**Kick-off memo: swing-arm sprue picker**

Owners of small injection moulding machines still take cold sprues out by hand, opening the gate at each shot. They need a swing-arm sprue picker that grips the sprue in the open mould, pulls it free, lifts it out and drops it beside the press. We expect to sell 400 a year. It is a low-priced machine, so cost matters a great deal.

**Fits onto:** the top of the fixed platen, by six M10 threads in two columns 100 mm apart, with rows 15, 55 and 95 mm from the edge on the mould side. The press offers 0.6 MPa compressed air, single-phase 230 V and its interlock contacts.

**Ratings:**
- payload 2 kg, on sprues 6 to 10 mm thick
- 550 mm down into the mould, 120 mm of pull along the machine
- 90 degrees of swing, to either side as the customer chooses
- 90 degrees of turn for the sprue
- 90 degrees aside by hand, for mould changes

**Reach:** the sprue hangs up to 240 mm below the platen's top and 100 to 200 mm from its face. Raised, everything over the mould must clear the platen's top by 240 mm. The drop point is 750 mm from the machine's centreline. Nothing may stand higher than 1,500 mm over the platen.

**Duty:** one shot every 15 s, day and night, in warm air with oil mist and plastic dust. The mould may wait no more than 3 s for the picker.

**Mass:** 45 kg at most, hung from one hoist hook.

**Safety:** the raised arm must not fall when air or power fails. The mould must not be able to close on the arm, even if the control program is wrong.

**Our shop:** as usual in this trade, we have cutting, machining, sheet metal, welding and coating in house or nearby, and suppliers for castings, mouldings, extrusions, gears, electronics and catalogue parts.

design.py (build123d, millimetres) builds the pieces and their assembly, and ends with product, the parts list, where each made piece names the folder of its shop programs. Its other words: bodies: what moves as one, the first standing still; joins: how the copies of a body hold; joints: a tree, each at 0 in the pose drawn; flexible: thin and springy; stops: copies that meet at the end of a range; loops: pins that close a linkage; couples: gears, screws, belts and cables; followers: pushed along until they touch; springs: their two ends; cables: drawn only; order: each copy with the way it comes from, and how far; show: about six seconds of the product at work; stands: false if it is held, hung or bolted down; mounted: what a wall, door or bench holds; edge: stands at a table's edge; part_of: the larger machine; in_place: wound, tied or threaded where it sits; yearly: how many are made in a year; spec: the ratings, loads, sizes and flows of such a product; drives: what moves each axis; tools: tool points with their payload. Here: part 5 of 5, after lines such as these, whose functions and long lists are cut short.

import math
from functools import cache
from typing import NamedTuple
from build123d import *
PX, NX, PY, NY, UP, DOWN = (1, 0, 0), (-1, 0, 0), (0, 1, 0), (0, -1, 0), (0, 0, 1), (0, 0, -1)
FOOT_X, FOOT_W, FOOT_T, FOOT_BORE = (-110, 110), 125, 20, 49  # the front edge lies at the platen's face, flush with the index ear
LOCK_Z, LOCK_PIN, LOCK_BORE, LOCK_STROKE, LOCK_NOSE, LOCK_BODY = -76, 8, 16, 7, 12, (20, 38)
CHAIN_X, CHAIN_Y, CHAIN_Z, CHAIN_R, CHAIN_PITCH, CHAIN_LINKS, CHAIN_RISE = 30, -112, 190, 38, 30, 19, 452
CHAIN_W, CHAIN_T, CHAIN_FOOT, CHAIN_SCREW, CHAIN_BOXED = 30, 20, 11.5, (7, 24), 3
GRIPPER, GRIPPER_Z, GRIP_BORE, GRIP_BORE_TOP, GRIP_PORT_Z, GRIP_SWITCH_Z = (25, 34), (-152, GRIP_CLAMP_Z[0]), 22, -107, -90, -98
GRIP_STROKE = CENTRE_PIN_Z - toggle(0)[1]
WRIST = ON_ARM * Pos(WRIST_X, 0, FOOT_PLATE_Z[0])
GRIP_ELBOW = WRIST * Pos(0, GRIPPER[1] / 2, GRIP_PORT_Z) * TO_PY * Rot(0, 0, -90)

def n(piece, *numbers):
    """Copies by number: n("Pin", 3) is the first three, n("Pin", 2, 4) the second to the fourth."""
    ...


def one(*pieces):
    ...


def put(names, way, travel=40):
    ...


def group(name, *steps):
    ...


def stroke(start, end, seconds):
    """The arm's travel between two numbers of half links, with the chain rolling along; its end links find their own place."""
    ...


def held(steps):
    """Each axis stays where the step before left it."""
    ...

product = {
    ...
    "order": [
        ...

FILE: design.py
        put("Bearing retainer-1", DOWN), put(n("Retainer screw", 2), DOWN), put("Thrust washer-1", DOWN), put("Gripper clamp-1", DOWN), put("Clamp screw-2", NX),
        group("piston",
              {"put": ["Piston-1"]}, put("Magnet-1", UP), put("Piston seal-1", UP)),
        group("fork",
              {"put": ["Jaw fork-1"]}, put("Rod bush-1", UP)),
        group("gripper",
              {"put": ["Gripper body-1"]}, put("@piston", DOWN, 60), put("Spring-1", DOWN, 60), put("@fork", DOWN), put(n("Fork screw", 2), DOWN, 60),
              *[step for k, side in ((1, 1), (2, -1)) for step in (
                  group(f"jaw {k}", {"put": [f"Jaw-{k}"]}, put(f"Link pin-{k}", PX), put(f"Link-{k}", PX if k == 1 else NX)),
                  {"put": [f"@jaw {k}"], "path": [(0, 0, -2), (0, side * 40, 0)]})],
              put("Link pin-3", NX), put(n("Jaw pin", 2), NX), put("Small elbow-4", PY), put("Grip switch-1", NX), put("Grip switch screw-1", NX)),
        put("@gripper", DOWN), put("Clamp screw-1", NX),
        group("chain bracket",
              {"put": ["Chain shelf-1"]}, put("Chain box-1", UP), put("Conduit holder-1", UP), put(n("Holder screw", 2), DOWN),
              put("Shelf grommet-1", DOWN), put("Chain foot-1", PY), put(n("Chain screw", 2), NY)),
        put("@chain bracket", NY), put(n("Plate screw", 3, 4), NY),
        *[put(c, UP, 90) for c in n("Chain link", CHAIN_BOXED)],
        *[{"put": [c], "in_place": "opened"} for c in n("Chain link", CHAIN_BOXED + 1, CHAIN_LINKS)],  # each snaps onto the last one's pins
        group("valves",
              {"put": ["Valve panel-1"]}, put(n("Box nut", 5, 6), PX, 20), put(n("Box nut", 7, 8), NX, 20),
              put("Grommet-2", PY), put("Grommet-3", UP), put("Conduit gland-1", UP), put("Gland nut-1", DOWN)),
        put("@valves", PY), put(n("Panel screw", 5, 8), PY), put("Manifold-1", PY), put(n("Manifold screw", 4), PY), put(n("Valve", 3) + ["Swing valve-1"], PY),
        put(one("Port plug", "Reducer"), PY), put(n("Valve screw", 8), PY), put(n("Tee", 2), DOWN),
        group("air unit",
              {"put": ["Filter regulator-1"]}, put("Dump valve-1", PX)),
        put("@air unit", PY), put(n("Panel screw", 9, 10), PY),
        group("panel",
              {"put": ["Electric panel-1"]}, put(n("Box nut", 2), PX, 20), put(n("Box nut", 3, 4), NX, 20), put(n("Socket nut", 4), UP),
              put(n("Standoff", 4) + ["Earth stud-1"], PY), put("Earth nut-1", NY), put("Grommet-1", NY), put("Press socket-1", DOWN), put(n("Socket screw", 4), DOWN)),
        put("@panel", NY), put(n("Panel screw", 4), NY), put("Control board-1", NY), put(n("Board screw", 4), NY),
        group("cover",
              {"put": ["Electric cover-1"]}, put("Cover side-1", PY, 50), put("Earth stud-2", UP), put("Earth nut-2", DOWN),
              put("Power supply-1", PY, 50), put(n("Supply screw", 3), NY), put("Buzzer-1", PY),
              put(n("Buzzer screw", 4), NY), put(one("Mains switch", "Stop button"), NY), put("Button nut-1", PY)),
        put("@cover", NY, 60), put("Valve cover-1", PY, 110),
        put(n("Box screw", 2) + n("Box screw", 5, 6), NX, 10), put(n("Box screw", 3, 4) + n("Box screw", 7, 8), PX, 10),
        {"put": n("Kick tie", 2) + n("Lift tie", 3) + one("Lead tie", "Loop tie", "Hanger tie"), "in_place": "tied"}, put("Press plug-1", DOWN, 12),
        put("Pendant tray-1", NY), put(n("Tray screw", 2), NY), put("Pendant-1", UP), put("Pendant plug-1", PX),
    ],
    "show": held([
        {"move": {"lock": LOCK_STROKE}, "seconds": 0.2}, *stroke(0, 16, 0.8),
        {"move": {"kick": 56}, "seconds": 0.3}, {"move": {"grip": GRIP_STROKE}, "seconds": 0.2}, {"move": {"kick": 0}, "seconds": 0.3},
        *stroke(16, 0, 0.8), {"move": {"swing": 90, "wrist": 90}, "seconds": 1.1}, *stroke(0, 10, 0.5),
        {"move": {"grip": 0}, "seconds": 0.2}, *stroke(10, 0, 0.5), {"move": {"swing": 0, "wrist": 0}, "seconds": 1.1},
        {"move": {"lock": 0}, "seconds": 0.2},
    ]),
    "spec": {"grams": 37300, "volts": 230, "watts": 25,
             "flows": [{"of": "air", "bar": 6, "bore": 2.5, "in": tuple((GRIP_ELBOW * Pos(0, 0, -7)).position),
                        "out": tuple((WRIST * Pos(0, 0, GRIP_BORE_TOP + 3)).position)}]},
    "stands": False,
    "mounted": ["Foot-1"],  # by six M10x35 into the fixed platen, which are left out
    "edge": [-1, 0, -FOOT_X[0]],
    "part_of": "injection moulding machine",
}
